We keep hearing the same thing from small copper and bronze foundries: their gas furnaces are slow, and two men pour from a hand ladle. I want us to build a hydraulically tilted induction melting furnace that one man can run, about 60 a year. It should melt at least 130 kg of copper in 35 minutes from a hot crucible, and pour into a mould that stands still. The lip may wander 50 mm at most during the pour. Moulds come on a trolley that runs in a channel 70 mm wide inside. They stand up to 600 mm above the channel's floor and are up to 400 mm front to back. A pour should take at least 45 seconds so he can follow it, but full tilt in a hurry no more than 30.

Things go wrong in foundries. He must be able to tip out a charge that has frozen, and to empty the furnace alone within 5 minutes in a power cut. A burst hose mustn't drop a full furnace. The tilt control has to be at least 1.2 m from the stream. Expect dust, metal splashes and 40 °C in the hall. Electrics go to IEC 60204-1.

Customers have 400 V three-phase with 200 A fuses, and a chiller with its own emergency feed that gives 40 L/min at 3 bar through G1 connections. There's 3.4 m of wall for everything but the chiller, and their forklifts lift 1 t, so nothing we deliver in one piece may weigh more. Parts and labour should stay under €45,000. We're a steel fabrication and machine shop with two welders, and there are only a few thousand euros for tooling in all.

**Design reasoning**

## What the foundry's day demands

I rate the furnace at 150 kg, above the 130 kg asked. At 8 kg/L that is 18.75 L of melt. Copper needs about 0.69 MJ/kg to reach pouring heat, so 150 kg takes 104 MJ. At 110 kW and an assumed 70% efficiency that is 22 minutes. The mains current is 110,000 / (1.73 × 400 × 0.945) = 168 A.

The hardest mechanical case is a frozen charge at full tilt. The lined body is estimated at 480 kg, so 630 kg or 6.2 kN hangs on the tilt gear.

## Keeping the lip over a mould that stands still

| Question | Option | Result |
|---|---|---|
| Tilt axis | One low axis | The lip swings 735 mm during the pour: out |
| | One axis at the lip | A 400 mm mould would reach 80 mm into the upright body: out |
| | Low axis first, then lip axis | The lip goes forward over the mould, then stays: chosen |
| Lift | Cylinder straight to the body | 432 mm of room closed, 1,114 mm of stroke needed: out |
| | Cylinder, arm and link | A stock 500 mm stroke does it: chosen |
| Speed | Proportional valve | Fine control, but dearer with its amplifier |
| | Two fixed speeds | Slow to pour, fast to travel: chosen for cost |
| Flux return | Laminated steel yokes | Would need water at 10 kHz |
| | Ferrite yokes | No water: chosen |

The body first tips 26° on low trunnions. Its lip pins then land in two forks, and it turns another 69° about these. Both pairs of bronze rollers sit in open seats, so weight alone hands the body from one axis to the other. The lip lies 10 mm from the pin axis and moves 11 mm in 69°.

Metal must not run before the pins are home. The spout's channel therefore rises to a crest. At 26° the surface of a full charge is still 9 mm below it, and pouring starts at about 28°.

## Lifting 630 kg with two stock cylinders

At 95° the body's centre of gravity is about 0.37 m behind the lip axis, so the moment is 2,300 N·m. The links act on a lever of 0.35 m and carry 3.3 kN each. They load each arm with 1,690 N·m. The cylinder's lever there is 142 mm, so it carries 11.9 kN, or 61 bar on a 50 mm bore. Relief is at 80 bar. The arm, two 10 mm cheeks of S355, stays under 60 MPa at the rod pin. Each lip pin carries 5.9 kN, 105 mm from its flange: 54 MPa in its 49 mm neck. The highest stress, 180 MPa, is in the neck of the pivot cheeks, whose S355 yields at 355 MPa.

Full travel is 497 mm and takes 1.95 L of oil. A 6 L/min pump does that in 19.5 s. The pouring stage takes 1.40 L, which at 1.2 L/min lasts 70 s. The load always acts on the cap side, so burst valves there and an overcentre valve hold the body.

## Coil, lining and a shell that must not heat

Ten turns of 20 × 30 × 3 copper tube have a bore of 380 mm. The crucible measures 320 mm, which leaves 30 mm for grout, mica and dry silica. The base is 75 mm thick. With an estimated 17.5 µH and 13.2 µF, the circuit resonates at 10.5 kHz.

A closed steel shell would be a shorted turn. Front and rear panels are therefore glass-epoxy, and the deck has two slits, tied underneath by laminate. An aluminium disc shields the steel floor. Eight ferrite yokes carry the flux outside the coil.

## Three units along one wall

In one piece everything would weigh about 1.23 t, over the forklift's limit. I split it into power cabinet, hydraulic console and furnace. The console stands between the other two, with its joystick on the side away from the furnace. It rolls 1,200 mm forward so that doors facing a neighbour can open.

Water runs in three parallel branches, each with its own flow switch: cold plates with transformer primary, capacitors with secondary, and leads with coil.

## What two welders and little tooling allow

| Pieces | Material | Process and what it asks |
|---|---|---|
| Stand rails, beams | S235 tube | Sawn, welded; vents in closed tubes |
| Uprights, lugs, arms | S235, S355 | Laser, bend; pin holes reamed after welding |
| Forks, saddles, links | C45, S355 | Flame-cut, milled |
| Pins; rollers, bushes | C45; bronze | Turned; pins hardened, ground, chromed |
| Cabinet and console | DC01, 1.5 to 3 mm | Laser, fold, weld, powder coat |
| Panels, coil posts | G10 laminate | Routed or sawn |
| Coil | Oxygen-free copper | Wound in three lengths, welded |
| Bus bars | Copper ETP | Laser or saw, left bare |
| Spout | Graphite | Milled on five axes |
| Yokes | MnZn ferrite | Pressed and fired; 24 plain blocks each furnace |
| Hearth, top cap | Castable | Cast in open ring moulds |

At 60 a year, laser-cut and folded sheet needs no dies, except a small one for the side doors' louvres. The four cabinet posts are one part.

Bought parts include the crucible, cylinders, pump, motor, valves, hoses, semiconductors, capacitors, switchgear and instruments.

## Order of assembly

1. Weld and paint the stand; fit buffers, track and forks.
2. Weld the body with its deck as jig for the yoke stays. Fit pins, hearth, coil and yokes, bolt on the deck, then tighten the yokes' jack screws.
3. Grout, ram the lining's base, set the crucible on it and fill in round it; fit panels, top cap and spout; ram the spout joint.
4. Lower the body into the saddles; fit cylinders, links, arms and guards.
5. Build gear plate, transformer shelf and oil pack aside, then slide them into their enclosures.
6. Wire, connect hoses, fill, bleed and test.

## Check against the brief

| Target | Verdict |
|---|---|
| 130 kg of copper | Met: 150 kg, 31 mm below the crucible's sill |
| 35 minutes | To be tested; 22 estimated |
| Lip wander 50 mm | Met: 11 mm |
| Mould 600 high, 400 deep; 70 mm channel | Channel met. Missed for the largest mould: it fits under the lip (699 mm there, 660 mm under the spout at its rear edge, about 20 mm free behind its top), but can't roll in past the side guards, which leave about 590 mm of height and 105 mm behind the channel's middle. Guards and uprights must be cut back to let it through, and the uprights recalculated |
| Pour 45 s, full tilt 30 s | Full tilt met by calculation: 19.5 s. Pour met by calculation: over 60 s for a full charge. 130 kg starts to run later, and at 1.5 L/min would take little over 40 s; the valve is therefore set to 1.2 L/min: 40 × 1.5 / 1.2 = 50 s |
| Frozen charge | Lifting met by calculation: 61 of 80 bar. Tipping out missed: the bore is only 5° below level, which overcomes a friction of 0.09, and graphite has about 0.1 or more. A winch must draw the cold block out by a screwed-in eye, onto a pallet on the forklift's raised forks, as the mouth is then over 1 m up; the winch's pull and anchorage and the eye's hold in the copper are to be worked out |
| Power cut, 5 minutes | To be tested: 98 double strokes of 20 cm³, just over 3 minutes at one every 2 s |
| Burst hose | To be tested |
| Control 1.2 m away | Met at the joystick: 1.3 m at the console's worst place. Missed in a power cut: the hand pump's lever comes to about 1.0 m. The pump itself stands at 0.9 m. It must move 0.4 m further from the furnace and turn its lever to the front door. The tilt valve, which he must latch by hand, stands at about 1.0 m and must move away too, so the tank lid needs a new layout |
| 200 A fuses | Met: 168 A, about 171 A with the console |
| 40 L/min at 3 bar, G1 | Ports met; flow to be tested |
| 3.4 m of wall | Met with the doors shut: 3.01 m over the latch handle |
| 1 t a piece | To be weighed; the furnace is estimated at 810 kg |
| Dust, splashes, 40 °C | Dust missed: the fan moves hall air through open louvres, past bare bars. The cabinet's louvres and the console's vents need filter mats, and the airflow that these leave at 40 °C is to be worked out. Splashes and heat to be tested |
| IEC 60204-1 | To be inspected |
| €45,000 and tooling | Not costed: prices, and the hours that 60 a year ask of two welders, must be worked out before release; two-speed valve, stock cylinders, uncooled yokes and folded sheet serve them |

Trade-offs I accept, save where I name a change:
- The joystick's second step is too fast for pouring, and nothing blocks it during a pour. For raising, it must work only with a button held by his other hand; the way back stays free, to stop a pour fast.
- The match suits a graphite crucible. Silicon carbide would take only about 60 kW until the charge is molten (estimate).
- The breaker's line terminals and the control feed stay live when the breaker is open, so the site's isolator must be locked off before work. Where there are only fuses, we must supply a lockable 250 A switch in a wall case at most 350 mm wide, which hangs above the louvres in the 0.4 m that the row leaves free.
- The output box leaves 25 mm between lead hose and board, which the inspection must judge. A finger fits in: an insulating strip must bring it under 12 mm, and leave room for the hose's sag, which is to be worked out.
- The cabinet's left door is 636 mm wide and needs free floor at that end. Open, it brings the row to about 3.6 m, more than the wall's 3.4 m. It must become a screwed panel with the same louvres.
- The spout joint needs inspection before every shift.

Open points, not yet in the model that follows:
- Holding up release: mould passage, hand pump and tilt valve, dust filters, second-step button, output gap, lockable wall switch, winch and eye, left door, costs and welders' hours.

design.py (build123d, millimetres) builds the pieces and their assembly, and ends with product, the parts list, where each made piece names the folder of its shop programs. Its other words: bodies: what moves as one, the first standing still; joins: how the copies of a body hold; joints: a tree, each at 0 in the pose drawn; stops: copies that meet at the end of a range; loops: pins that close a linkage; order: each copy with the way it comes from, and how far; show: about six seconds of the product at work; carries: the load of its use; yearly: how many are made in a year; spec: the ratings, loads, sizes and flows of such a product; drives: what moves each axis; tools: tool points with their payload; harnesses: wires and cables with their ends, holds and runs, cut to length; fills: oil, gas, sand, potting or vacuum in a vessel, not drawn. Part 1 of 11:

FILE: design.py
"""Hydraulic tilting induction melting furnace, 110 kW, 150 kg of copper: power cabinet, hydraulic console, furnace.

Each of the three units has its own frame: x = 0 in its middle, y = 0 on its front panel, z = 0 on the floor.
A piece that a unit has once is drawn in that frame; side plates lie about x = 0; pins, screws and bought units stand on their own axis.
"""
from functools import partial
from math import acos, asin, atan2, cos, degrees, dist, hypot, pi, radians, sin, tan
from typing import NamedTuple

from build123d import *


# ================================================================ sizes: layout and standards
CABINET_AT, CONSOLE_AT, FURNACE_AT = (0, 0, 0), (832, -70, 0), (1918, -45, 0)
CONSOLE_ROLL, CHARGE_KG = 1200, 150
G14, G38, G12, G1 = 13.16, 16.66, 20.96, 33.25  # ISO 228 pipe threads
CORNER_GAP = 0.2  # between the flanges of a folded pan
WELD_VENT = 5  # in each tube that is welded shut
GREASE_THREAD, GREASE_WAY, GREASE_OUTLET, GREASE_GROOVE = 6, 5, 4, (4.15, 1)  # for nipples to DIN 71412
RELIEF, JOURNAL_PLAY = (2.5, 0.4, 0.6), 0.06  # DIN 509 E at the shoulder of each ground journal, and what it is under size
CLIP_W, CLIP_T, CLIP_LINING, CLIP_EAR, LUG_T = 12, 0.8, 2, 8, 1  # P-clips to DIN 3016, and cable lugs
EARTH_STUD, STUD_FLANGE, FLANGE_NUT = (8, 18), (16, 3), (8, 17.9)  # earthing studs with a contact flange; nuts to DIN 6923
WASHER, TOOTHED_WASHER, CONICAL_WASHER = {8: (16, 8.4, 1.6)}, {6: (11, 6.4, 0.7), 10: (18, 10.5, 0.9)}, {6: (14, 6.4, 1.5), 8: (18, 8.4, 2), 12: (29, 13, 3)}  # ISO 7089; DIN 6797 A and DIN 6796, pressed flat
TUBE_LUGS = {95: (10, (28, 5), (18.5, 35), 65), 185: (12, (37, 6), (25.5, 40), 82)}  # DIN 46235, by mm2: bolt, palm, barrel, reach

# ================================================================ sizes: furnace stand and tilt; points are (y, z)
TIP, FULL_TILT = 26, 95  # degrees on the trunnions until the lip pins lie in the forks, and in all
TRUNNION, LIP_PIN, LIFT_PIN = (105, 350), (-130, 958), (640, 560)
ARM_PIVOT, ARM_ROD_PIN, ARM_END = (-120, 812), (207, 782), (470, 812)
CYLINDER_FOOT = (505, 150)  # the pistons bottom 2 after the body has landed, and so can't pull it out of its saddles
ARM_X = 500  # middle plane of fork, arm, link and cylinder
BASE_HALF, BASE_FRONT, BASE_REAR, BASE_H, TUBE_WALL = 677, -447, 997, 50, 4
RAIL_W, CROSS_W, CROSS_FRONT, CAP_T = 80, 100, 15, 3
RAIL_X, CROSS_HALF = BASE_HALF - RAIL_W / 2, BASE_HALF - RAIL_W
CROSS_REAR = BASE_REAR - CROSS_W - 7
INNER_RAIL_X = 440
ANCHOR_Y, ANCHOR_SLOT = (150, 450, 750), (44, 18)
BRACE_W, BRACE_REACH, BRACE_ANGLE = 50, 165, 30
SOLE_X, SOLE_T = (384, 606), 10
SOLE_Z = BASE_H + SOLE_T
TRACK_Y, TRACK_Z, TRACK_W, TRACK_H, TRACK_WALL = -398, 79.6, 80, 40, 5
UPRIGHT_X, UPRIGHT_T, SKIN_T, SKIN_R = (444, 556), 8, 6, 8
UPRIGHT_HALF = (UPRIGHT_X[1] - UPRIGHT_X[0]) / 2
HEAD_Z, HEAD_T, HEAD_Y = 718, 20, (-318, 45)
UPRIGHT_FRONT = [(HEAD_Y[0], HEAD_Z), (-255, 641), (17, 207), (17, SOLE_Z)]
UPRIGHT_REAR = [(300, SOLE_Z), (300, 280), (HEAD_Y[1], 670), (HEAD_Y[1], HEAD_Z)]
UPRIGHT_WINDOWS = [[(-205, 648, 6), (-62, 420, 6), (150, 420, 6), (0, 648, 6)], [(70, 112, 6), (255, 112, 6), (255, 238, 6), (130, 238, 6), (70, 185, 6)]]
TIE_TOP, TIE_W, TIE_DEEP = 472, 80, 40
REST_Y, REST_HALF, REST_Z = (440, 660), 441, 140
BUFFER_PITCH, BUFFER_D, BUFFER_H, BUFFER_STRIP_T = 162, 65, 45, 10
FORK_T, FORK_Y, FORK_TOP, FORK_PLATE_T, FORK_GROOVE = 35, (-460, -75), 870, 30, 12
FORK_BOLT_Y, HEAD_BOLT_Y, HEAD_BOLT_X = (-290, -230, -170, -110), (-265, -180, 0), 33
ROLLER_D, JOURNAL_D, SEAT_PLAY = 50, 40, 0.05
SADDLE_T, SADDLE_Y, SADDLE_Z = 30, (45, 165), (252, 400)
ARM_T, ARM_GAP, ARM_R, ARM_BELLY_R, BRIDGE_T, BRIDGE_L, BRIDGE_Y = 10, 36, 40, 28, 15, 80, (-40, 150, 320)
ARM_W = ARM_GAP + 2 * ARM_T
LINK_W, LINK_T = 60, 30
PIN_D, PIN_HEAD, BUSH_D, BUSH_L, PIN_CAP = 25, (50, 15), 32, 35, (50, 6)
PIN_L, PIN_RECESS, KEEPER, KEEPER_R, KEEPER_IN = ARM_W + 0.3, (18, 11), (6, 16), 19, 9
BUSH_PRESS, BUSH_CLOSE_IN, BEAK_FLARE = 0.06, 0.05, 4  # the press fit closes the bore by so much; degrees
HEAD_DOWEL, HEAD_DOWEL_Y = (10, 24), (-222, -60)
FOOT_LUG_T = 12
CYL_BORE, CYL_ROD, CYL_STROKE, CYL_CLOSED, CYL_TUBE = 50, 30, 500, 697, 60  # the stroke ends just past full tilt
CYL_EYE, CYL_EYE_W, CYL_NECK, CYL_BASE, CYL_PISTON, CYL_GLAND, CYL_PORTS, CYL_PORT_Z = 50, 30, 29, 22, 40, 65, (55, 587), 40
GUARD_DEEP, GUARD_T, GUARD_R = 35, 2, 25
GUARD_FOOT = SOLE_Z + 2
GUARD_TOP_RIM = [(845, GUARD_FOOT), (495, 878, GUARD_R), (-485, 878, GUARD_R), (-485, 785)]
GUARD_FRONT_RIM = [GUARD_TOP_RIM[-1], (-485, 688, GUARD_R), (-292, 675), (-155, GUARD_FOOT)]
GUARD_SPACERS, GUARD_TAB = [(-225, 680), (-70, 680), (-60, 425), (160, 425), (150, 95)], (720, 85)

# ================================================================ sizes: furnace body
BODY_HALF, BODY_DEEP, BODY_Z = 365, 710, (245, 798)
PANEL_T, WALL_T, FRAME_W = 12, 10, 50
WALL_X, POT_Y = BODY_HALF - WALL_T, BODY_DEEP / 2
FLOOR_Z = BODY_Z[0] + WALL_T
PANEL_SCREW_X, PANEL_SCREW_Z, SILL_SCREW_PITCH, SILL_SCREW_Z = 335, (306, 411, 517, 622, 729), 111, 273
DECK_T, DECK_HOLE, DECK_SLIT, SLIT_ANGLE = 10, 420, 6, 27
DECK_Z = BODY_Z[1] + DECK_T
MOUTH_RING_D, MOUTH_RING_BORE, MOUTH_RING_PCD, MOUTH_RING_T = 615, 360, 575, 6
SPLASH_TOP, SPLASH_T, SPLASH_RETURN, SPLASH_FLANGE, SPLASH_GAP = 1010, 3, 47, 55, 8
SPLASH_BOLT_X, SPLASH_BOLT_PITCH = 328, 180
CHEEK_T, CHEEK_BOSS, CHEEK_STRIP, CHEEK_KNEE, CHEEK_TAIL = 15, 52, (52, 158, 262), 727, (335, 680)
CHEEK_X = BODY_HALF + CHEEK_T
CHEEK_SCREWS, CHEEK_BOLTS = [(105, 450), (105, 580), (105, 710), (70, 765), (190, 765)], [(310, z) for z in (700, 728, 756)]
FLANGE_D, FLANGE_T, FLANGE_PCD = 100, 15, 76
LIP_ROLLER_X, LIP_CAP, TRUNNION_ROLLER_X, TRUNNION_CAP = (474, 526), (70, 16), (409, 436), (48, 6)
LIFT_PAD = (110, 200)
SKID_HALF, FLOOR_RIB_Y, FLOOR_RIB_H, WALL_RIB_Y = 300, (260, 450), 30, (130, 580)
CABLE_BRACKET, CABLE_BRACKET_Z = (30, 45, 5), (178, 228)  # width, reach and thickness
SPOUT_HALF, SPOUT_PLATE, SPOUT_PLATE_T, SPOUT_SCREW_Y, SPOUT_SCREW_PITCH = 77, (150, 5, 150), 10, 19, 44
SPOUT_Z = DECK_Z + SPOUT_PLATE_T
SPOUT_FOOT, SPOUT_CHIN, SPOUT_TIP, SPOUT_CROWN, SPOUT_HEEL = (32, SPOUT_Z), (-125, 945), (-112, 983), (-70, 983), (180, 900)
SPOUT_FOOT_HALF, SPOUT_CHIN_HALF, SPOUT_CROWN_HALF, SPOUT_SHOULDER = 67, 34, 39, (-35, 960)
CHANNEL_LIP = (SPOUT_CHIN[0], LIP_PIN[1] + 2, 16, 15)  # a section of the pouring channel: y, floor, half width, corner radius
CHANNEL_CREST, CHANNEL_ENTRY, JOINT_TOP = (145, 858, 54, 25), (245, 750, 65, 25), 870
HEEL_BEVEL = [(160, DECK_Z), (SPOUT_HEEL[0], 840)]  # it holds the rammed joint down, and leaves it no feather edge
BRACKET_X, BRACKET_T, BRACKET_Y, BRACKET_TOP, BRACKET_FOOT, CLAMP_Z = 87, 6, (15, 115), 920, 55, (858, 901)
CLAMP_L, CLAMP_SEAT, JACK_SEAT = 50, 5, 1.5  # the screws' tips stand in blind seats
CRUCIBLE_D, CRUCIBLE_BORE, CRUCIBLE_Z, CRUCIBLE_FLOOR, CRUCIBLE_R = 320, 274, (395, 835), 30, 60  # tipped into the forks, it still holds the charge's 18.75 L behind the crest
CAP_FELT_T, FLOOR_SHIELD_D, FLOOR_SHIELD_T, DECK_TIE, DECK_TIE_X, DECK_TIE_Y = 5, 540, 3, (480, 40, 16), (132, 205), 48
HEARTH_D, HEARTH_Z, COLLAR_Z, FLOOR_BOARD_T, CAP_VENT = 500, 320, 770, 20, 5  # the hearth stays 10 clear of the welded stays
CAP_BORE = CRUCIBLE_D + 2 * CAP_FELT_T
COIL_BORE, COIL_TUBE, COIL_WALL, COIL_PITCH, COIL_TURNS = 380, (20, 30), 3, 38, 10
COIL_R, COIL_OUT, COIL_MID = (COIL_BORE + COIL_TUBE[0]) / 2, COIL_BORE / 2 + COIL_TUBE[0], (HEARTH_Z + COLLAR_Z) / 2
COIL_ENDS = (COIL_MID - COIL_PITCH * COIL_TURNS / 2, COIL_MID + COIL_PITCH * COIL_TURNS / 2)
COIL_END_TURNS = 3  # the coil is welded from three lengths of tube
GROUT_T, SLIP_T, PROBE_D, PROBE_BUSH_D = 5, 1, 6, 20
LINING_D = COIL_BORE - 2 * (GROUT_T + SLIP_T)
POST_W, POST_T, STUD_D, STUD_L, STUD_THREAD, STUD_FOOT = 40, 20, 8, 30, 16, (20, 5)
POST_R = COIL_OUT + STUD_FOOT[1]
COUPLE_AT, COUPLE_D, COUPLE_TUBE, COUPLE_DROP, COUPLE_REACH = (-60, POT_Y + 45), 6, 8, 34, 60
YOKES, YOKE_W, YOKE_T, YOKE_PAD_T, YOKE_CLAMP = 8, 60, 35, 3, (25, 3)
YOKE_R = (COIL_OUT + YOKE_PAD_T, COIL_OUT + YOKE_PAD_T + YOKE_T)
YOKE_BLOCKS, YOKE_BED = 3, 0.5  # ferrite blocks in a clamp, and the silicone between them and each of its legs
YOKE_BLOCK = (COLLAR_Z - HEARTH_Z) / YOKE_BLOCKS
STAY_R, STAY_W, STAY_T, JACK_Z, JACK_L = 260, 40, 40, (430, 660), 65
STAY_TENON, TENON_PLAY, STAY_TAPPED = (20, 9), 0.3, 29  # width and height of the tenon, and its play in the deck
TAIL_D, TAIL_WALL, TAIL_Y, TAIL_BEND, TAIL_END = 22, 2, 760, 45, -455
TAIL_WINDOW = (45, 330, 760)
UNION_L, UNION_SOCKET, LEAD_D, LEAD_END_L, LEAD_ELBOW, LEAD_DROOP = 45, 15, 40, 60, (50, 95), (55, 45)
LEAD_SOCKET = (26, 18, 40)  # water way, crimp barrel and depth
HOOD_X, HOOD_Z, HOOD_DEEP, HOOD_T, HOOD_FLANGE = (-300, 70), (318, 770), 90, 2, 25
LEAD_BOARD_X, LEAD_BOARD_Z, LEAD_BOARD_T, LEAD_CLAMP_X, LEAD_CLAMP_W, LEAD_PITCH = (-468, HOOD_X[0] - 2), (593, 758), 15, -410, 40, 70
LEAD_COVER_L, LEAD_COVER_T, LEAD_SCREW_PITCH, LEAD_GATE_W, LEAD_GATE_BORE, LEAD_GATE_TAPPED = 195, 5, 124, 28, 49, 20
LEAD_MID, LEAD_BOX_H = sum(LEAD_BOARD_Z) / 2, LEAD_BOARD_Z[1] - LEAD_BOARD_Z[0]

# ================================================================ sizes: what cabinet and console share
SHEET_T, FLOOR_T, PLINTH_Z, OVERLAY_T = 2, 3, 80, 1
SILL_Z, FASCIA_T = PLINTH_Z + FLOOR_T, SHEET_T + OVERLAY_T
DOOR_T, DOOR_DEEP, DOOR_GAP, DOOR_SWING = 1.5, 20, 4, 120
JAMB_DEEP, JAMB_LIP, RAIL_DEEP, BUMPER_L, BUMPER_T = 27, 15, 20, 200, 10  # the latched door squeezes its bumper by 30%
HINGE_IN, HINGE_DEEP, HINGE_PIN, HINGE_HOLE = 12, 10, 6, 5.1
DOOR_BOND, FLOOR_BOND = (75, 150), (165, 42)  # earth studs, from the hinged edge
LATCH_IN, LATCH_PLATE, LATCH_CUTOUT, LATCH_SPINDLE = 57, (28, 115), (22, 100), 38
TAB, TAB_T, TAB_IN = (36, 25), 8, 20
CASTOR_H, CASTOR_PLATE, CASTOR_HOLES, CASTOR_WHEEL, CASTOR_TRAIL = 70, 60, 48, 50, 23
BUTTON_HOLE, BEZEL_D, BEZEL_H, MUSHROOM_D = 22.5, 29.5, 11, 40  # IEC 60947-5-1, 22 mm
DIN_W, DIN_H = 35, 7.5  # IEC 60715 top-hat rail
DIN_L, FITTING_L, ELBOW_H, ELBOW_REACH, SLEEVE_L, WATER_HOSE = 500, 36, 18, 36, 22, (15, 22)
DUCT, DUCT_WALL, DUCT_SLOT, DUCT_PITCH, DUCT_ROW, DUCT_LANE = (510, 40, 60), 2, 10, 20, 220, 20  # slotted wiring ducts
TIE_MOUNT, LOOM_RISE, HEAVY_LUG_T = (20, 6), 12, 4
PORT_DEEP = {G14: 12.5, G38: 12.5, G12: 14.5, G1: 18.5}  # ISO 1179 ports
PORT_FLOOR = {G14: 16, G38: 16, G12: 19.5, G1: 25}  # with room for the lead of the tap

# ================================================================ sizes: power cabinet
CAB_HALF, CAB_DEEP, CAB_CUT, CAB_POST, CAB_TOP = 400, 800, 35, 78, 1622
CAB_LEAF = CAB_HALF - CAB_POST - DOOR_GAP
CAB_DOOR_Z, CAB_SIDE_DOOR_TOP, CAB_SIDE_PANEL_Z, CAB_LATCH_Z = (130, 1064), 1120, (1179, 1562), (593, 622)
GLAND_PLATE_TOP = 300
CAP_SPACER, CAP_SEAM, VENTS, VENT_PITCH, VENT = 40, 1, 25, 24.3, (6, 30)
CAP_TOP = CAB_TOP + CAP_SPACER + 2 * SHEET_T
LOUVRE, LOUVRE_X, LOUVRE_PITCH, LOUVRES, LOUVRE_MID = (75, 14, 5), 165, 52, 14, 635
RECESS_HALF, RECESS_TOP, CONTROL_AT, CONTROL_LEAN = 263, 1571, (0, 38, 1402), 5
CONTROL_PLATE, CONTROL_OVERLAY, CONTROL_SCREW_PITCH = (522, 272), (496, 238), (254, 256)
TOUCH_AT, METER_AT, PYROMETER_AT, KNOB_AT = (-126, 29), (65, 77), (185, 77), (-126, -79)
LAMP_ROWS, KNOB_SWING, KNOB_TICK = (5, -62), 270, (17, 22)
TOUCH_FRONT, TOUCH_CUTOUT, TOUCH_SCREEN, METER_CUTOUT, PYROMETER_CUTOUT = (214, 158), (197, 141), (154, 86), (92, 45), (45, 45)  # meters: IEC 61554
BREAKER_AT, BREAKER_LABEL, BREAKER_CASE, BREAKER_NOSE, BREAKER_HOLES, BREAKER_POLE, TRIP_BUTTON_AT = (166, 1165), (196, 176), (105, 161, 80), 105, (35, 110), 35, (-42, -15)
BREAKER_STUDS, BREAKER_POST_D, BREAKER_POST_L, SHROUD = (140, 110), 18, (32, 62), (15, 91, 84)  # rear connections of the load and the line side; the shroud's foot, top and depth
BOARD_HALF, BOARD_Z, BOARD_T, BOARD_SCREW_Z = 212, (1256, 1480), 10, (1306, 1430)
BOX_HALF, BOX_Z, BOX_OUT, BOX_FLANGE, BOX_SCREW_Z, BOX_SLOT, BOX_SLOT_TOP = 170, (1296, 1505), 104, 30, (1348, 1445), 42, 1437
SHIELD_T, SHIELD_R, SHIELD_HALF, SHIELD_TOP, OUTPUT_EARTH_AT = 2, 16, 160, 1485, (-260, 1330)
CARRIER_X, CARRIER_W, CARRIER_T, CARRIER_Z = 305, 40, 4, (220, 1020, 1215)
GEAR_Y, GEAR_Z, GEAR_T, GEAR_FLANGE = 330, (150, 1040), 3, 35
GEAR_HALF = CARRIER_X - WASHER[8][2]  # it drops in freely; washers take up what the welded frame leaves
BUS_Z, BUS_BAR, BUS_GAP = 850, (20, 6), 8
INVERTER_X, RECTIFIER_X, LINK_CAP_PITCH, IGBT_PITCH, RECTIFIER_PITCH = -215, 215, 92, 70, 40
COLD_PLATE, COLD_SPACER, COLD_RISE, COLD_BORE_X = (140, 200, 22), 90, 12, 25
COLD_WAYS = (10, COLD_PLATE[1] - 24), (8, COLD_PLATE[0] / 2 + COLD_BORE_X)  # bore and depth
LINK_CAP, LINK_CAP_POLES, MODULE_H, IGBT_CASE, IGBT_HOLES, IGBT_POLES = (86, 136), 32, 30, (61.4, 106.4), (48, 93), 28
RECTIFIER_CASE, RECTIFIER_HOLES, RECTIFIER_POLES = (34, 94), 80, 23
BUS_OUT = COLD_SPACER + COLD_PLATE[2] + MODULE_H
CAB_DIN_Z, CAB_DUCT_Z, PCB, PCB_Z, PCB_SPACER = (580, 180), 470, (160, 100, 1.6), 360, 10
GATE_TAB, IGBT_GATES, RECTIFIER_GATES, DRIVER = (2.8, 0.8, 7), (8, -49), (24, -43), (61, 46, 1.6)
RESISTOR, RESISTOR_X, RESISTOR_Z, FLAG_W, FLAG_PITCH = (28, 26), (100, -40), 755, 30, 48
PRECHARGE_L, BLEEDER_L, BLOCKING_CAP, BUS_NECK = 60, 98, (80, 60, 60), 13  # the link bars are narrower beside the phase terminals
BUS_HOP_X, BUS_HOP = (107, 160), 45  # where the plus bar steps over the minus bar
FLAG_EAR, FLAG_EAR_W, FLAG_TAPPED, SUPPORT_DEEP, SUPPORT_RIB, SUPPORT_FOOT, NUT_SLOT = (27, 38), 14, 14, 42, (39.6, 5), 5, (18.4, 18)
TOUCH_COVER, TOUCH_COVER_Z, PILLAR_L, PILLAR_PITCH = (590, 220, 5), 875, 220, (260, 170)
MAINS_X, MAINS_CLIP_D, MAINS_CLIP_Z = 135, 38, (360, 725, 1000)
INTERLOCK_IN, INTERLOCK_Z, INTERLOCK_TAB_T, INTERLOCK_THREAD, INTERLOCK = 33, 155, 3, 12, (30, 20, 40)
BOARD_PLUG_Y = 41
BOARD_PLUGS = {"J1": (-57, "SAFE_24V 0V ENABLE READY"), "J2": (-31, "KNOB_TOP KNOB 0V METER 0V"), "J3": (-7, "CT_A CT_B"),
               "J4": (20, "+15V 0V PWM_A PWM_B NO_FAULT"), "J5": (52, "+15V 0V PWM_B PWM_A NO_FAULT")}  # x, and the nets from pin 1 on
SHELF_Y, SHELF_T = (170, 630), 15
LITZ_D, LITZ_GLAND, LITZ_Y, SENSOR_WINDOW = 20.2, 32, (210, 285), 25  # the leads from the bridge
PRIMARY_POST_X, PRIMARY_POST_Y, PRIMARY_BAR_FRONT, PRIMARY_BAR_REAR, PRIMARY_TUBE_END = -303, (355, 520), (165, 265), 540, 580
CORE_X, CORE_LEG, CORE_DEEP, CORE_WINDOW, CORE_TIE = -170, 35, 70, (60, 160), 150
PRIMARY_BORE, FORMER_R, PRIMARY_W, BARRIER_W, SECONDARY_W, WINDING_H = 90, 18, 122, 128, 176, 140
WINDING_PLAY = 2  # across each of the layers that slide into each other: limb, former, primary, barrier, secondary
INSULATION_H, BARRIER_COLLAR_W, FORMER_LEAD_IN = 157, 160, 2
TRANSFORMER_TURNS, MAINS_AMPS, BRIDGE_VOLTS, COIL_AMPS, COIL_HZ = (12, 4), 168, 490, 910, 10000
CORE_H, SHELF_Z = CORE_WINDOW[1] + 2 * CORE_LEG, CARRIER_Z[2] + SHELF_T
OUTPUT_BAR, OUTPUT_Z, OUTPUT_HALF, TERMINAL_OUT, TERMINAL, TERMINAL_REACH, TERMINAL_TAPPED = (60, 8), 1385, 46, 55, (50, 40), 62, 22
TANK_CAP, TANK_CAP_X, TANK_CAP_PITCH, COOLER_TUBE, COOLER_SEAT = (68, 70, 30), 150, 80, (10, 1, 17), (6, 1)
COOLER_X, COOLER_PITCH, BAR_TUBE_X, FEED_TUBE_Y, RETURN_TUBE_END, TUBE_ARCH_Z, WINDING_END_PITCH = (-20, 320), 50, (-5, 35, 300), (385, 560), 290, 1470, 40
BAR_POST_W, BAR_POST_X, BAR_POST_TAPPED, BAR_BOLT_PITCH, COUPLER, COUPLER_Y = 40, (-35, 325), (22, 26), 22, (56, 50, 50), 250
HEADER, HEADER_X, HEADER_SPACER, HEADER_PITCH = (50, 300), (-220, -120), 40, 55
HEADER_GALLERY, HEADER_PORT_DEEP, FLOW_SWITCH = (20, 275), 22, (32, 60)
HOSE_RAIL, HOSE_RAIL_Y, HOSE_CLIP_X, GROMMET = (30, 6), 645, ((-70, 30, -240, -170), (170, 250)), (18, 25, 31, 0.8)  # grommet: bore, groove, rim and barb
MAINS_AT, MAINS_D, MAINS_THREAD, SIGNAL_AT, SIGNAL_D = (-180, 190), 54, 75, (-270, 190), 9
FURNACE_SOCKET_AT, CAB_EARTH_AT, MAINS_EARTH_AT, GEAR_EARTH_AT, SOCKET_THREAD, SOCKET_H = (-290, 130), (-240, 130), (50, 480), (-60, 470), 16, 14
GEAR_BOND_X, GEAR_BOND_Z = (-270, -150), 290  # the gear plate's strap, on the floor and on the plate
FAN, FAN_HOLES, FAN_BORE = (120, 38), 105, 115

# ================================================================ sizes: hydraulic console
CON_HALF, CON_DEEP, CON_CUT, CON_POST = 365, 600, 25, 54
LEDGE_Z, LEDGE_DEEP, CREST = 890, 205, (500, 1043)
CON_TOP = LEDGE_Z - SHEET_T
CON_DOOR_Z, CON_LATCH_Z = (107, 858), 482
CON_VENT, CON_VENT_PITCH, CON_VENT_BANKS, CON_VENT_ROWS = (25, 6), (48, 40), (203, 757), (7, 9, 7)
DESK_PLATE, DESK_OVERLAY, DESK_SCREW_PITCH, DESK_BUTTON_X, DESK_BUTTON_Y, ISOLATOR_X = (406, 180), (376, 152), (392, 166), (-123, -45), 12, 77
ISOLATOR_PLATE, ISOLATOR_HOLES, ISOLATOR_TURN = 64, 48, 90
STICK_AT, STICK_H, STICK_SWING, STOP_AT, GAUGE_AT, TOWER_AT = (-273, 105), 77, 25, (0, 95), (267, 80), (-304, 548)
GAUGE_D, GAUGE_H, GAUGE_SOCKET = 66, 42, (22, 6, 24)
TOWER_D, TOWER_FOOT, TOWER_FOOT_T, TOWER_PCD, TOWER_HOLE, TOWER_STEPS = 40, 60, 4, 50, 16, (50, 130, 188, 344, 350)
HOOK_AT, HOOK_REACH, HOOK_TUBE, CORD_GLAND_AT, CORD_D = (-50, 700), 76, (8, 1.5, 16), (0, 350), 11
PLUG_AT, PLUG_LEAN, LIMIT_AT = (428, 190, 560), 17, (432, 225, 593)
LIMIT_CASE, LIMIT_HOLES = (28, 25, 70), ((10.5, 7), (-10.5, 63))
TANK, TANK_T, TANK_Y, TANK_FOOT, TANK_FOOT_X = (500, 400, 300), 3, 300, (40, 470, 20), 190
RIM_W, RIM_T, RIM_OUT, GASKET_T, GASKET_SQUEEZE, LID_T = 32, 8, 10, 2, 0.4, 10
TANK_Z = SILL_Z + TANK_FOOT[2]
RIM_Z = TANK_Z + TANK[2] + RIM_T
LID_Z = RIM_Z + GASKET_T - GASKET_SQUEEZE + LID_T
MOTOR_AT, MANIFOLD_AT, FILTER_AT, BREATHER_AT = (-110, 270), (120, 230), (-65, 425), (25, 160)
BAFFLE_Y, BAFFLE_H, BAFFLE_DRAIN = 355, 140, 20
LID_EYE_AT, EYE_THREAD, EYE_COLLAR, EYE_RING = (205, 135), (8, 13), (20, 6), (36, 20)  # DIN 580 M8
MOTOR_FLANGE, MOTOR_PCD, MOTOR_SPIGOT, MOTOR_SHAFT, MOTOR_BODY = (200, 11), 165, (130, 3.5), (24, 50), (174, 258)  # IEC 90S B5
BELL_L, BELL_T, BELL_D, MOTOR_KEY, PUMP_KEY = 95, 14, 146, 8, 3
PUMP_SPIGOT, PUMP_SHAFT, PUMP_BOLTS, PUMP_L = (25.4, 4), (10, 29), ((26.2, -45.7), 26.2), 90  # European group 1
MANIFOLD, SANDWICH_H, VALVE_GRIP = (110, 80, 60), 40, 42
NG6_PORTS = {"P": (1.25, -10.4), "A": (-7.55, 0), "T": (1.25, 10.4), "B": (9.95, 0)}  # ISO 4401-03
NG6_BOLTS = [(-20.25, 15.5), (20.25, 16.25), (20.25, -16.25), (-20.25, -15.5)]
RAPID_PLUG_AT, TILT_FLOWS = (66, 58), (1.2, 6)  # the plug of the throttle valve's solenoid; L/min for pouring and for rapid travel
LEVEL_Z, LEVEL_PITCH = 285, 127
HAND_PUMP_AT, HAND_PUMP_W, HAND_PUMP_H, HAND_PUMP_PITCH, SUCTION_TUBE, HAND_LEVER, HAND_LEAN, HAND_SWING = (190, 160), 40, 90, 62, (22, 270), 300, 55, (-10, 30)
STARTER_Z, STARTER_H, APRON_X, APRON_Y = 870, 270, 50, -155
CON_EARTH_AT, DESK_BOND_X, DESK_BOND_Y = (-220, -50), 10, (-48, -120)
LIMIT_GLAND_AT, LIMIT_CORD_D, LINK_X = (110, 350), 6, -140
MOTOR_BOX, MOTOR_BOX_Y, MOTOR_BOX_Z, MOTOR_BOX_WALL = 98, (86, 131), -116, 3

# ================================================================ sizes: oil lines on the stand
PEDESTAL_X, PEDESTAL_Y, PEDESTAL_Z, PEDESTAL_T, VALVE_COVER_SPACER = (-720, -609), (790, 990), 115, 6, 80
HOLDING_VALVE, HOLDING_PITCH = (60, 130, 50), 30
HOSE_D, GAUGE_HOSE_D, HOSE_NOTCH = 18, 6, (64, 32)
HOSE_CLAMP, HOSE_CLAMP_X, HOSE_RUN_X = (53, 30, 27), 365, 220  # DIN 3015-3 twin clamps
ROD_PIPE, ROD_PIPE_BEND, ROD_PIPE_LEGS, PORT_DROOP, PIPE_SEAT, FERRULE_L = (10, 1.5), 20, (55, 55), 30, 10, 35


# ================================================================ modelling helpers
PX, NX, PY, NY, UP, DOWN = (1, 0, 0), (-1, 0, 0), (0, 1, 0), (0, -1, 0), (0, 0, 1), (0, 0, -1)
SIDES = (-1, 1)
HERE = Location()
CUT, KEEP = Mode.SUBTRACT, Mode.INTERSECT


def polar(centre, radius, angle):
    return centre[0] + radius * cos(radians(angle)), centre[1] + radius * sin(radians(angle))


def heading(a, b):
    return degrees(atan2(b[1] - a[1], b[0] - a[0]))


def swung(point, centre, angle):
    return polar(centre, dist(point, centre), heading(centre, point) + angle)


def seat(point, way=UP, x_way=None):
    """A place on a face, with z pointing out of it."""
    return Location(Plane(point, x_way or ((0, way[0], 0) if way[0] else (-way[1] if abs(way[1]) == 1 else 1, 0, 0)), way))


def raised(seats, height):
    return [s * Pos(0, 0, height) for s in seats]


def behind(seats, depth):
    """The places on the far side of a wall of that depth."""
    return [s * Pos(0, 0, -depth) * Rot(180, 0, 0) for s in seats]


def within(outer, inner):
    return [a * b for a in outer for b in inner]


def spread(count, pitch, middle=0):
    return [middle + (k - (count - 1) / 2) * pitch for k in range(count)]


def circle_of(count, diameter, first=0, z=0):
    return [Pos(*polar((0, 0), diameter / 2, first + k * 360 / count), z) for k in range(count)]


def square_of(wide, high, z=0):
    return [Pos(a * wide / 2, b * high / 2, z) for a in SIDES for b in SIDES]


def rounded(corners):
    """A face through corners (u, v), or (u, v, radius) where the corner is round."""
    points, stops, edges = [Vector(c[0], c[1]) for c in corners], [], []
    for k, (corner, p) in enumerate(zip(corners, points)):
        if len(corner) < 3 or not corner[2]:
            stops.append([p])
            continue
        back, on = (points[k - 1] - p).normalized(), (points[(k + 1) % len(points)] - p).normalized()
        half = acos(back.dot(on)) / 2
        leg = corner[2] / tan(half)
        stops.append([p + back * leg, p + (back + on).normalized() * corner[2] * (1 / sin(half) - 1), p + on * leg])
    for this, following in zip(stops, stops[1:] + stops[:1]):
        if len(this) == 3:
            edges.append(Edge.make_three_point_arc(*this))
        if (following[0] - this[-1]).length > 1e-6:
            edges.append(Edge.make_line(this[-1], following[0]))
    return Face(Wire(edges))


def rect(u0, u1, v0, v1, radius=0):
    return [(u0, v0, radius), (u1, v0, radius), (u1, v1, radius), (u0, v1, radius)]


def beside(path, offset, closed=False):
    """The path moved to its left; round corners keep their centres."""
    points, moved = [Vector(c[0], c[1]) for c in path], []
    for k, (corner, p) in enumerate(zip(path, points)):
        ways = [(p - points[k - 1]).normalized(), (points[(k + 1) % len(points)] - p).normalized()]
        a, b = ways if closed or 0 < k < len(points) - 1 else [ways[k == 0]] * 2
        q = p + Vector(-a.Y - b.Y, a.X + b.X) * offset / (1 + a.dot(b))
        radius = corner[2] if len(corner) > 2 else 0
        moved.append((q.X, q.Y, radius and radius - (offset if a.cross(b).Z > 0 else -offset)))
    return moved


def bent(path, thick, radius=None):
    """The path with the radius of its own face at each bend, for sheet that lies to its left."""
    out = [path[0]]
    for a, b, c in zip(path, path[1:], path[2:]):
        left = (b[0] - a[0]) * (c[1] - b[1]) > (b[1] - a[1]) * (c[0] - b[0])
        out.append(b if len(b) > 2 else (*b, (radius or thick) + thick * left))
    return out + [path[-1]]


def strip(path, thick, radius=None):
    """The section of folded sheet that lies to the left of the path."""
    face = bent(path, thick, radius)
    return face + beside(face, thick)[::-1]


def lug(before, centre, radius, after):
    """Corners that lead an anticlockwise outline from one point round a boss to the next."""
    start = heading(centre, before) + degrees(acos(radius / dist(centre, before)))
    return boss(centre, radius, start, start + (heading(centre, after) - degrees(acos(radius / dist(centre, after))) - start) % 360)


def boss(centre, radius, start, end):
    """Two round corners that together give the arc between two angles."""
    quarter = (end - start) / 4
    return [(*polar(centre, radius / cos(radians(quarter)), start + k * quarter), radius) for k in (1, 3)]


def prism(corners, axis, start, end, mode=Mode.ADD):
    """Extrudes an outline along an axis; u and v are y and z along X, x and z along Y, x and y along Z."""
    plane, way = {"X": (Plane.YZ.offset(start), PX), "Y": (Plane.XZ.offset(-start), PY), "Z": (Plane.XY.offset(start), UP)}[axis]
    extrude(plane * rounded(corners), end - start, dir=way, mode=mode)


def block(x0, x1, y0, y1, z0, z1, mode=Mode.ADD):
    with Locations(((x0 + x1) / 2, (y0 + y1) / 2, (z0 + z1) / 2)):
        Box(abs(x1 - x0), abs(y1 - y0), abs(z1 - z0), mode=mode)


def rounds(seats, diameter, start, end, mode=Mode.ADD):
    """Cylinders along z of each place."""
    with Locations(*raised(seats, (start + end) / 2)):
        Cylinder(diameter / 2, abs(end - start), mode=mode)


def drill(seats, diameter, depth, above=0):
    rounds(seats, diameter, above, -depth, CUT)


def pads(seats, corners, start, end, mode=Mode.ADD):
    """An outline extruded along z of each place."""
    solid = Solid.extrude(Pos(0, 0, start) * rounded(corners), (0, 0, end - start))
    add([s * solid for s in seats], mode=mode)


def turned(profile, mode=Mode.ADD):
    """Revolves corners (radius, z) about z."""
    revolve(Plane.XZ * rounded(profile), Axis.Z, mode=mode)


def hexagon(flats):
    return [polar((0, 0), flats / 2 / cos(radians(30)), 60 * k) for k in range(6)]


def box_tube(u0, u1, v0, v1, wall, axis, start, end):
    prism(rect(u0, u1, v0, v1, 1.5 * wall), axis, start, end)
    prism(rect(u0 + wall, u1 - wall, v0 + wall, v1 - wall, 0.5 * wall), axis, start, end, CUT)


def pan(outline, thick, heights, at=HERE, relief=0):
    """A sheet with its outer face on z = 0 and a flange folded down from each edge of the anticlockwise outline that has a height."""
    points, zone = [Vector(c[0], c[1]) for c in outline], 2 * thick
    ways = [(b - a).normalized() for a, b in zip(points, points[1:] + points[:1])]

    def corner(k, inset):
        """Where the edges before and after corner k meet, when those with a flange are moved in."""
        k %= len(points)
        a, b = ways[k - 1], ways[k]
        return points[k] + (b * inset * bool(heights[k - 1]) - a * inset * bool(heights[k])) / a.cross(b).Z

    solids = [Solid.extrude(rounded([tuple(corner(k, zone))[:2] for k in range(len(points))]), (0, 0, -thick))]
    for k, (way, high) in enumerate(zip(ways, heights)):
        if high:
            across = Plane(points[k], (-way.Y, way.X, 0), way)
            bend = [(zone, 0), (0, 0, zone), (0, -zone), (thick, -zone), (thick, -thick, thick), (zone, -thick)]
            for section, inset, short in ((bend, zone, relief), (rect(0, thick, -high, -zone), thick + CORNER_GAP, 0)):
                start, end = ((corner(k + j, inset) - points[k]).dot(way) - SIDES[j] * short for j in (0, 1))
                solids.append(Solid.extrude(across.offset(start) * rounded(section), way * (end - start)))
    add([at * s for s in solids])


def ring(outer, inner, high):
    with BuildPart() as part:
        turned(rect(inner / 2, outer / 2, 0, high))
    return part.part


def channel(wide, high, wall, start, end):
    """Along x, with its back on z = 0."""
    block(start, end, -wide / 2, wide / 2, 0, high)
    block(start, end, wall - wide / 2, wide / 2 - wall, wall, high, CUT)


def bent_tube(path, diameter, wall, radius):
    with BuildPart() as part:
        with BuildLine() as line:
            FilletPolyline(*path, radius=radius)
        with BuildSketch(Plane(path[0], z_dir=Vector(path[1]) - Vector(path[0]))):
            Circle(diameter / 2)
            Circle(diameter / 2 - wall, mode=CUT)
        sweep(path=line.line)
    return part.part


def mirrored(shape):
    with BuildPart() as part:
        mirror(shape, Plane.YZ)
    return part.part


# ================================================================ standard fasteners
FLATS = {3: 5.5, 4: 7, 5: 8, 6: 10, 8: 13, 10: 16, 12: 18, 16: 24}
CLEAR = {3: 3.4, 4: 4.5, 5: 5.5, 6: 6.6, 8: 9, 10: 11, 12: 13.5, 16: 17.5}
PITCH = {3: 0.5, 4: 0.7, 5: 0.8, 6: 1, 8: 1.25, 10: 1.5, 12: 1.75, 16: 2, LITZ_GLAND: 1.5, G14: 1.337, G38: 1.337, G12: 1.814, G1: 2.309}
HEX_HEAD = {5: 3.5, 6: 4, 8: 5.3, 10: 6.4, 12: 7.5, 16: 10}
NUT_HIGH = {3: 2.4, 4: 3.2, 5: 4.7, 6: 5.2, 8: 6.8, 10: 8.4, 12: 10.8, 16: 14.8}
CAP_HEAD = {3: (5.5, 2.5), 4: (7, 3), 5: (8.5, 4), 6: (10, 5), 8: (13, 6), 10: (16, 8), 12: (18, 10)}  # diameter, key
BUTTON_HEAD = {3: (5.7, 2), 4: (7.6, 2.5), 5: (9.5, 3), 6: (10.5, 4), 8: (14, 5), 10: (17.5, 6), 12: (21, 8)}  # diameter, key
CLINCH_HOLE, CLINCH_BODY = {4: 5.4, 5: 6.4, 6: 8.7}, {4: (7.9, 2), 5: (8.7, 2), 6: (11, 4)}  # self-clinching nuts


def fastener(name):
    """A screw, nut or threaded rod by its standard name."""
    standard, size = name.split()
    d, long = [*map(int, size[1:].split("x")), 0][:2]
    shank = [(0, -long), (d / 2 - 0.5, -long), (d / 2, 0.5 - long)]
    with BuildPart() as part:
        if standard in ("ISO4017", "ISO4032", "ISO7040"):
            high, r = (HEX_HEAD if long else NUT_HIGH)[d], FLATS[d] / 2
            crown = [(r - 0.1, 0), (1.2 * r, 0.12 * r), (1.2 * r, high - 0.12 * r), (r - 0.1, high)]
            turned([*shank, (d / 2, 0), *crown, (0, high)] if long else [(d / 2, 0), *crown, (d / 2, high)])
            prism(hexagon(FLATS[d]), "Z", -long, high, KEEP)
            if standard == "ISO7040":
                turned([(d / 2, high), (r - 0.4, high), (0.8 * r, 1.15 * d), (d / 2, 1.15 * d)])
        elif standard == "CLINCH":
            (body, high), hole = CLINCH_BODY[d], CLINCH_HOLE[d]
            turned([(d / 2, -0.9), (hole / 2, -0.9), (hole / 2, 0), (body / 2, 0), (body / 2, high), (d / 2, high)])
        elif standard == "ISO4762":
            head, key = CAP_HEAD[d]
            turned([*shank, (d / 2, 0), (head / 2, 0), (head / 2, 0.9 * d), (head / 2 - 0.1 * d, d), (0, d)])
            prism(hexagon(key), "Z", 0.45 * d, d, CUT)
        elif standard == "ISO7380":
            head, key = BUTTON_HEAD[d]
            turned([*shank, (d / 2, 0), (head / 2, 0), (head / 2, 0.1 * d), (0.4 * head, 0.38 * d), (0.24 * head, 0.55 * d), (0, 0.55 * d)])
            prism(hexagon(key), "Z", 0.2 * d, d, CUT)
        elif standard == "ISO10642":
            turned([*shank, (d / 2, -0.62 * d), (1.12 * d, 0), (0, 0)])
            prism(hexagon(BUTTON_HEAD[d][1]), "Z", -0.44 * d, 0, CUT)
        elif standard == "ROD":
            turned([*shank, (d / 2, 0), (0, 0)])
    return part.part


def screw_with_washer(name, d):
    """Its conical spring washer is captive; the origin is the face of the washer that bears on the work."""
    outer, _, thick = CONICAL_WASHER[d]
    with BuildPart() as part:
        add(Pos(0, 0, thick) * fastener(name))
        rounds([HERE], outer, 0, thick)
    return part.part


def dowel_pin(d, long):
    with BuildPart() as part:
        rounds([HERE], d, 0, long)
        chamfer(part.edges().filter_by(GeomType.CIRCLE), d / 10)
    return part.part


def flange_nut(d, flange):
    with BuildPart() as part:
        turned([(0, 0), (flange / 2, 0), (flange / 2, 0.15 * d), (FLATS[d] / 2 - 0.5, 0.3 * d), (0, 0.3 * d)])
        prism(hexagon(FLATS[d]), "Z", 0, d)
        drill([HERE], d, 0, d)
    return part.part


def toothed_washer(d):
    outer, inner, thick = TOOTHED_WASHER[d]
    with BuildPart() as part:
        add(ring(outer, inner, thick))
        with PolarLocations(outer / 2, 8):
            Box((outer - inner) / 2, outer / 8, 2 * thick, mode=CUT)
    return part.part


def tube_lug(mm2):
    """With the end of its conductor; the bolt's hole is the origin, and the barrel points along y."""
    bolt, (wide, thick), (barrel, long), reach = TUBE_LUGS[mm2]
    end = lug_mouth(mm2)
    with BuildPart() as part:
        prism([(wide / 2, wide / 2), (-wide / 2, wide / 2), (-wide / 2, -wide / 2, wide / 3), (wide / 2, -wide / 2, wide / 3)], "Z", 0, thick)
        with BuildSketch(Plane(seat((0, wide / 2, thick / 2), PY))):
            Ellipse(wide / 2 - 0.5, thick / 2 - 0.2)
        with BuildSketch(Plane(end).offset(-long)):
            Circle(barrel / 2)
        loft()
        rounds([end], barrel, -long, 0)
        drill([HERE], CLEAR[bolt] - 0.5, 0, thick)
    return part.part


def lug_mouth(mm2):
    *_, (barrel, _), reach = TUBE_LUGS[mm2]
    return seat((0, reach, barrel / 2), PY)


def make_lifting_eye():
    (d, long), (outer, inner) = EYE_THREAD, EYE_RING
    with BuildPart() as part:
        with Locations(seat((0, 0, outer / 2 + 0.5), PY)):
            Torus((outer + inner) / 4, (outer - inner) / 4)
        rounds([HERE], EYE_COLLAR[0], 0, EYE_COLLAR[1])
        rounds([HERE], d, -long, 0)
    return part.part


def make_earth_stud():
    with BuildPart() as part:
        for d, high in (STUD_FLANGE, EARTH_STUD):
            rounds([HERE], d, 0, high)
    return part.part


def make_grease_nipple():
    r = GREASE_THREAD / 2
    with BuildPart() as part:
        turned([(0, -5.5), (r - 0.6, -5.5), (r, -4.9), (r, 3), (2.45, 4.4), (2.45, 5.8), (3.25, 6.8), (3.25, 7.9), (1.6, 10.5), (0, 10.5)])
        prism(hexagon(7), "Z", 0, 3)
        drill([HERE], 2.5, 5.5, 3)
    return part.part


def p_clip(d):
    """Its screw hole is the origin; the cable runs along y."""
    r, eye = d / 2 + CLIP_LINING, [clip_eye(d)]
    with BuildPart() as part:
        rounds(eye, 2 * r, -CLIP_W / 2, CLIP_W / 2)
        prism([(-CLIP_W / 2, -CLIP_W / 2, 4), (d / 2 + CLIP_EAR, -CLIP_W / 2), (d / 2 + CLIP_EAR, CLIP_W / 2), (-CLIP_W / 2, CLIP_W / 2, 4)], "Z", 0, 2 * CLIP_T)
        drill(eye, d, CLIP_W, CLIP_W)
        drill([HERE], CLEAR[5], 0, 2 * CLIP_T)
    return part.part


def clip_eye(d):
    return seat((d / 2 + CLIP_EAR, 0, d / 2 + CLIP_LINING), PY)


def countersink(seats, d, depth):
    drill(seats, CLEAR[d], depth)
    with Locations(*raised(seats, -0.31 * d)):
        Cone(d / 2, 1.12 * d, 0.62 * d, mode=CUT)


# ================================================================ places of pins, screws and units
# ---------------------------------------------------------------- stand
FORK_SEAT = swung(LIP_PIN, TRUNNION, TIP)

SLOT_WAY = heading(FORK_SEAT, TRUNNION) + 90  # the lip pins arrive against this way, and the trunnions leave along it
CYLINDER_WAY = heading(CYLINDER_FOOT, ARM_ROD_PIN)
ROD_OUT = dist(CYLINDER_FOOT, ARM_ROD_PIN) - CYL_CLOSED


def pair(x, y=0, z=0):
    return [Pos(s * x, y, z) for s in SIDES]


def flanks(x, points, way=1):
    """Places at (y, z) on both sides of the furnace, left first, facing outward (or inward)."""
    return [seat((s * x, *p), (s * way, 0, 0)) for s in SIDES for p in points]


def across(points, x=0):
    return [seat((x, *p), PX) for p in points]


TRACK_BOLTS = pair(RAIL_X, TRACK_Y, TRACK_Z + TRACK_WALL)
BUFFERS = [Pos(x, REST_Y[1], REST_Z + BUFFER_STRIP_T) for x in spread(4, BUFFER_PITCH)]
FORK_BOLTS = [seat((0, y, HEAD_Z), DOWN) for y in FORK_BOLT_Y]
HEAD_BOLTS = [Pos(s * HEAD_BOLT_X, y, HEAD_Z + FORK_PLATE_T - 13) for s in SIDES for y in HEAD_BOLT_Y]
HEAD_DOWELS = [Pos(s * HEAD_BOLT_X, y, HEAD_Z) for s, y in zip(SIDES, HEAD_DOWEL_Y)]
ARM_PINS = [ARM_PIVOT, ARM_ROD_PIN, ARM_END]
KEEPER_SEAT = [Pos(0, -KEEPER_R, 0)]  # a dowel under each pin's head keeps the pin from turning
PIN_INLET, PIN_OUTLET = [Pos(0, 0, PIN_HEAD[1] - PIN_RECESS[1])], across([(0, -ARM_W / 2)], PIN_D / 2)
CYLINDERS = [seat((s * ARM_X, *CYLINDER_FOOT), (0, *polar((0, 0), 1, CYLINDER_WAY - 90)), (0, *polar((0, 0), 1, CYLINDER_WAY))) for s in SIDES]
CYLINDER_PORTS = [Pos(x, 0, CYL_PORT_Z) for x in CYL_PORTS]
UPRIGHT_LEAN = heading(UPRIGHT_FRONT[2], UPRIGHT_FRONT[1]) - 90
TIE = Pos(0, UPRIGHT_FRONT[2][0] - (TIE_TOP - UPRIGHT_FRONT[2][1]) * tan(radians(UPRIGHT_LEAN)), TIE_TOP) * Rot(UPRIGHT_LEAN, 0, 0)
BRACE_L = BRACE_REACH / sin(radians(BRACE_ANGLE))
INNER_RAIL_VENT, BRACE_VENT, TIE_VENT = [seat((0, CROSS_REAR / 2, 0), DOWN)], across([(BRACE_L / 2, 0)], BRACE_W), [seat((0, TIE_DEEP, -TIE_W / 2), PY)]
REST_BEAM_VENT, REST_LEG_VENT = [seat((0, 0, -BASE_H), DOWN)], [seat((0, RAIL_W / 2, (REST_Z - BASE_H - SOLE_Z) / 2), PY)]
CROSS_MEMBERS = [Pos(0, CROSS_FRONT, BASE_H) * Rot(0, 180, 0), Pos(0, CROSS_REAR, 0)]  # the front one lies upside down; its holes vent it
RUN_CLAMPS = [p * Rot(0, 0, 90) for p in pair(HOSE_RUN_X, CROSS_W / 2 - 10, BASE_H)]
STRIP_CLAMPS = pair(HOSE_CLAMP_X, REST_Y[1], REST_Z + BUFFER_STRIP_T)
STAND_CLIP, STAND_EARTH = seat((-330, CROSS_W, 14), PY, UP), Pos(-520, CROSS_W - 25, SOLE_Z)


# ---------------------------------------------------------------- furnace body
POT = Pos(0, POT_Y, 0)
HALVES = [HERE, Pos(0, BODY_DEEP, 0) * Rot(0, 0, 180)]  # front and rear, or right and left
PANEL_SCREWS = [seat((s * PANEL_SCREW_X, 0, z), NY) for s in SIDES for z in PANEL_SCREW_Z] + [seat((x, 0, SILL_SCREW_Z), NY) for x in spread(6, SILL_SCREW_PITCH)]
REAR_SCREWS = within(HALVES[1:], [p for k, p in enumerate(PANEL_SCREWS) if k not in (1, 6, 11, 14)])
BOARD_SCREWS = raised(REAR_SCREWS[6:8], LEAD_BOARD_T)
FLANGE_HOLES = circle_of(4, FLANGE_PCD, 45)  # 4.2 kN on a screw at most
YOKE_WAYS = [POT * Rot(0, 0, (k + 0.5) * 360 / YOKES) for k in range(YOKES)]
STAY_TOP = [Pos(MOUTH_RING_PCD / 2, 0, BODY_Z[1])]
STAY_TOPS, TENON_SCREW = within(YOKE_WAYS, STAY_TOP), raised(STAY_TOP, STAY_TENON[1])
RING_SCREWS = raised(STAY_TOPS[:5] + STAY_TOPS[7:], DECK_T + MOUTH_RING_T)
JACKS = [seat((YOKE_R[1] + YOKE_CLAMP[1] - JACK_SEAT + JACK_L, 0, z), PX) for z in JACK_Z]
JACK_NUTS = across([(0, z) for z in JACK_Z], STAY_R + STAY_T)
SPLASH_BOLTS = [Pos(s * SPLASH_BOLT_X, y, DECK_Z + SPLASH_T) for s in SIDES for y in spread(4, SPLASH_BOLT_PITCH, POT_Y)]
DECK_TIE_SCREWS = [seat((s * x, DECK_TIE_Y, BODY_Z[1] - DECK_TIE[2]), DOWN) for x in DECK_TIE_X for s in SIDES]  # the first two go into the spout deck
PROBE = seat((0, POT_Y, BODY_Z[0]), DOWN)
CAP_VENTS = circle_of(8, (CAP_BORE + LINING_D) / 2, 0, DECK_Z)[:5]  # none on the side that is low in a pour
COUPLE, BODY_EARTH = seat((*COUPLE_AT, BODY_Z[0]), DOWN, NX), seat((-90, POT_Y - 40, BODY_Z[0]), DOWN, NX)
FLOOR_CLIPS = [seat((-235, POT_Y + 14, BODY_Z[0]), DOWN, NY), *[seat((-SKID_HALF - 16, y, BODY_Z[0]), DOWN, NX) for y in (445, 560, 675)]]
SKID = Pos(0, REST_Y[1], BODY_Z[0])
SKID_BRACKET, BRACKET_CLIP = Pos(BUFFERS[0].position.X, REST_Y[1] + RAIL_W / 2, 0), seat((0, CABLE_BRACKET[1] / 2, CABLE_BRACKET_Z[0]), DOWN, PY)
LIP_PINS = [place * Rot(0, 0, -90 * s) for place, s in zip(flanks(CHEEK_X, [LIP_PIN]), SIDES)]  # their grease nipples face the rear
LIFT_JOURNAL_X = spread(2, ARM_GAP, ARM_X)
BRACKET_BOLTS = [Pos(p.position.X, y, SPOUT_Z + BRACKET_T) for p in STAY_TOPS[5:7] for y in (p.position.Y, sum(BRACKET_Y) - p.position.Y)]
BRACKETS = [Pos(s * BRACKET_X, sum(BRACKET_Y) / 2, SPOUT_Z) * Rot(0, 0, 90 - 90 * s) for s in SIDES]
SPOUT_PLATE_SCREWS = [Pos(x, SPOUT_SCREW_Y, SPOUT_Z) for x in spread(4, SPOUT_SCREW_PITCH)]
SPOUT_CLAMPS = [(sum(BRACKET_Y) / 2, z) for z in CLAMP_Z]
COIL = Pos(0, POT_Y, COIL_MID) * Rot(0, 0, 90)  # both ends of the coil point to the rear
OVER = [HERE, Rot(180, 0, 0)]  # the coil is the same upside down
POST_ANGLES = (45, 135)
LEAD_Z = spread(2, LEAD_PITCH, LEAD_MID)
TAIL_Z = [z - s * COIL_PITCH * TAIL_D / (2 * pi * COIL_R) for s, z in zip(SIDES, COIL_ENDS)]
TAIL_ROOTS = [(s * TAIL_D, POT_Y + COIL_OUT - 2 * COIL_WALL, z) for s, z in zip(SIDES, TAIL_Z)]
TAIL_PATHS = [[root, (root[0], TAIL_Y, root[2]), (knee, TAIL_Y, z), (TAIL_END, TAIL_Y, z)] for root, knee, z in zip(TAIL_ROOTS, (-TAIL_D, TAIL_END / 3), LEAD_Z)]
UNIONS = [seat((TAIL_END + UNION_SOCKET, TAIL_Y, z), NX) for z in LEAD_Z]
HOOD_SCREWS = [seat((x, BODY_DEEP + HOOD_T, z), PY) for x in (HOOD_X[0] + 25, HOOD_X[1] - 25) for z in (HOOD_Z[0] - 14, HOOD_Z[1] + 14)]
HOOD_EARTH, SKID_EARTH = seat((HOOD_X[1] - 70, TAIL_Y, HOOD_Z[0] - HOOD_T), DOWN), SKID * seat((SKID_HALF / 2, RAIL_W / 2, -BASE_H / 2), PY)
LEAD_CLAMP = seat((LEAD_CLAMP_X, TAIL_Y, LEAD_MID), PY)
LEAD_CLAMP_T = TAIL_Y - BODY_DEEP - LEAD_BOARD_T
LEAD_CLAMP_SCREWS = [Pos(0, y, LEAD_CLAMP_T) for y in spread(2, LEAD_SCREW_PITCH)]
LEAD_CLAMP_NUTS = behind(LEAD_CLAMP_SCREWS, 2 * LEAD_CLAMP_T + LEAD_BOARD_T)
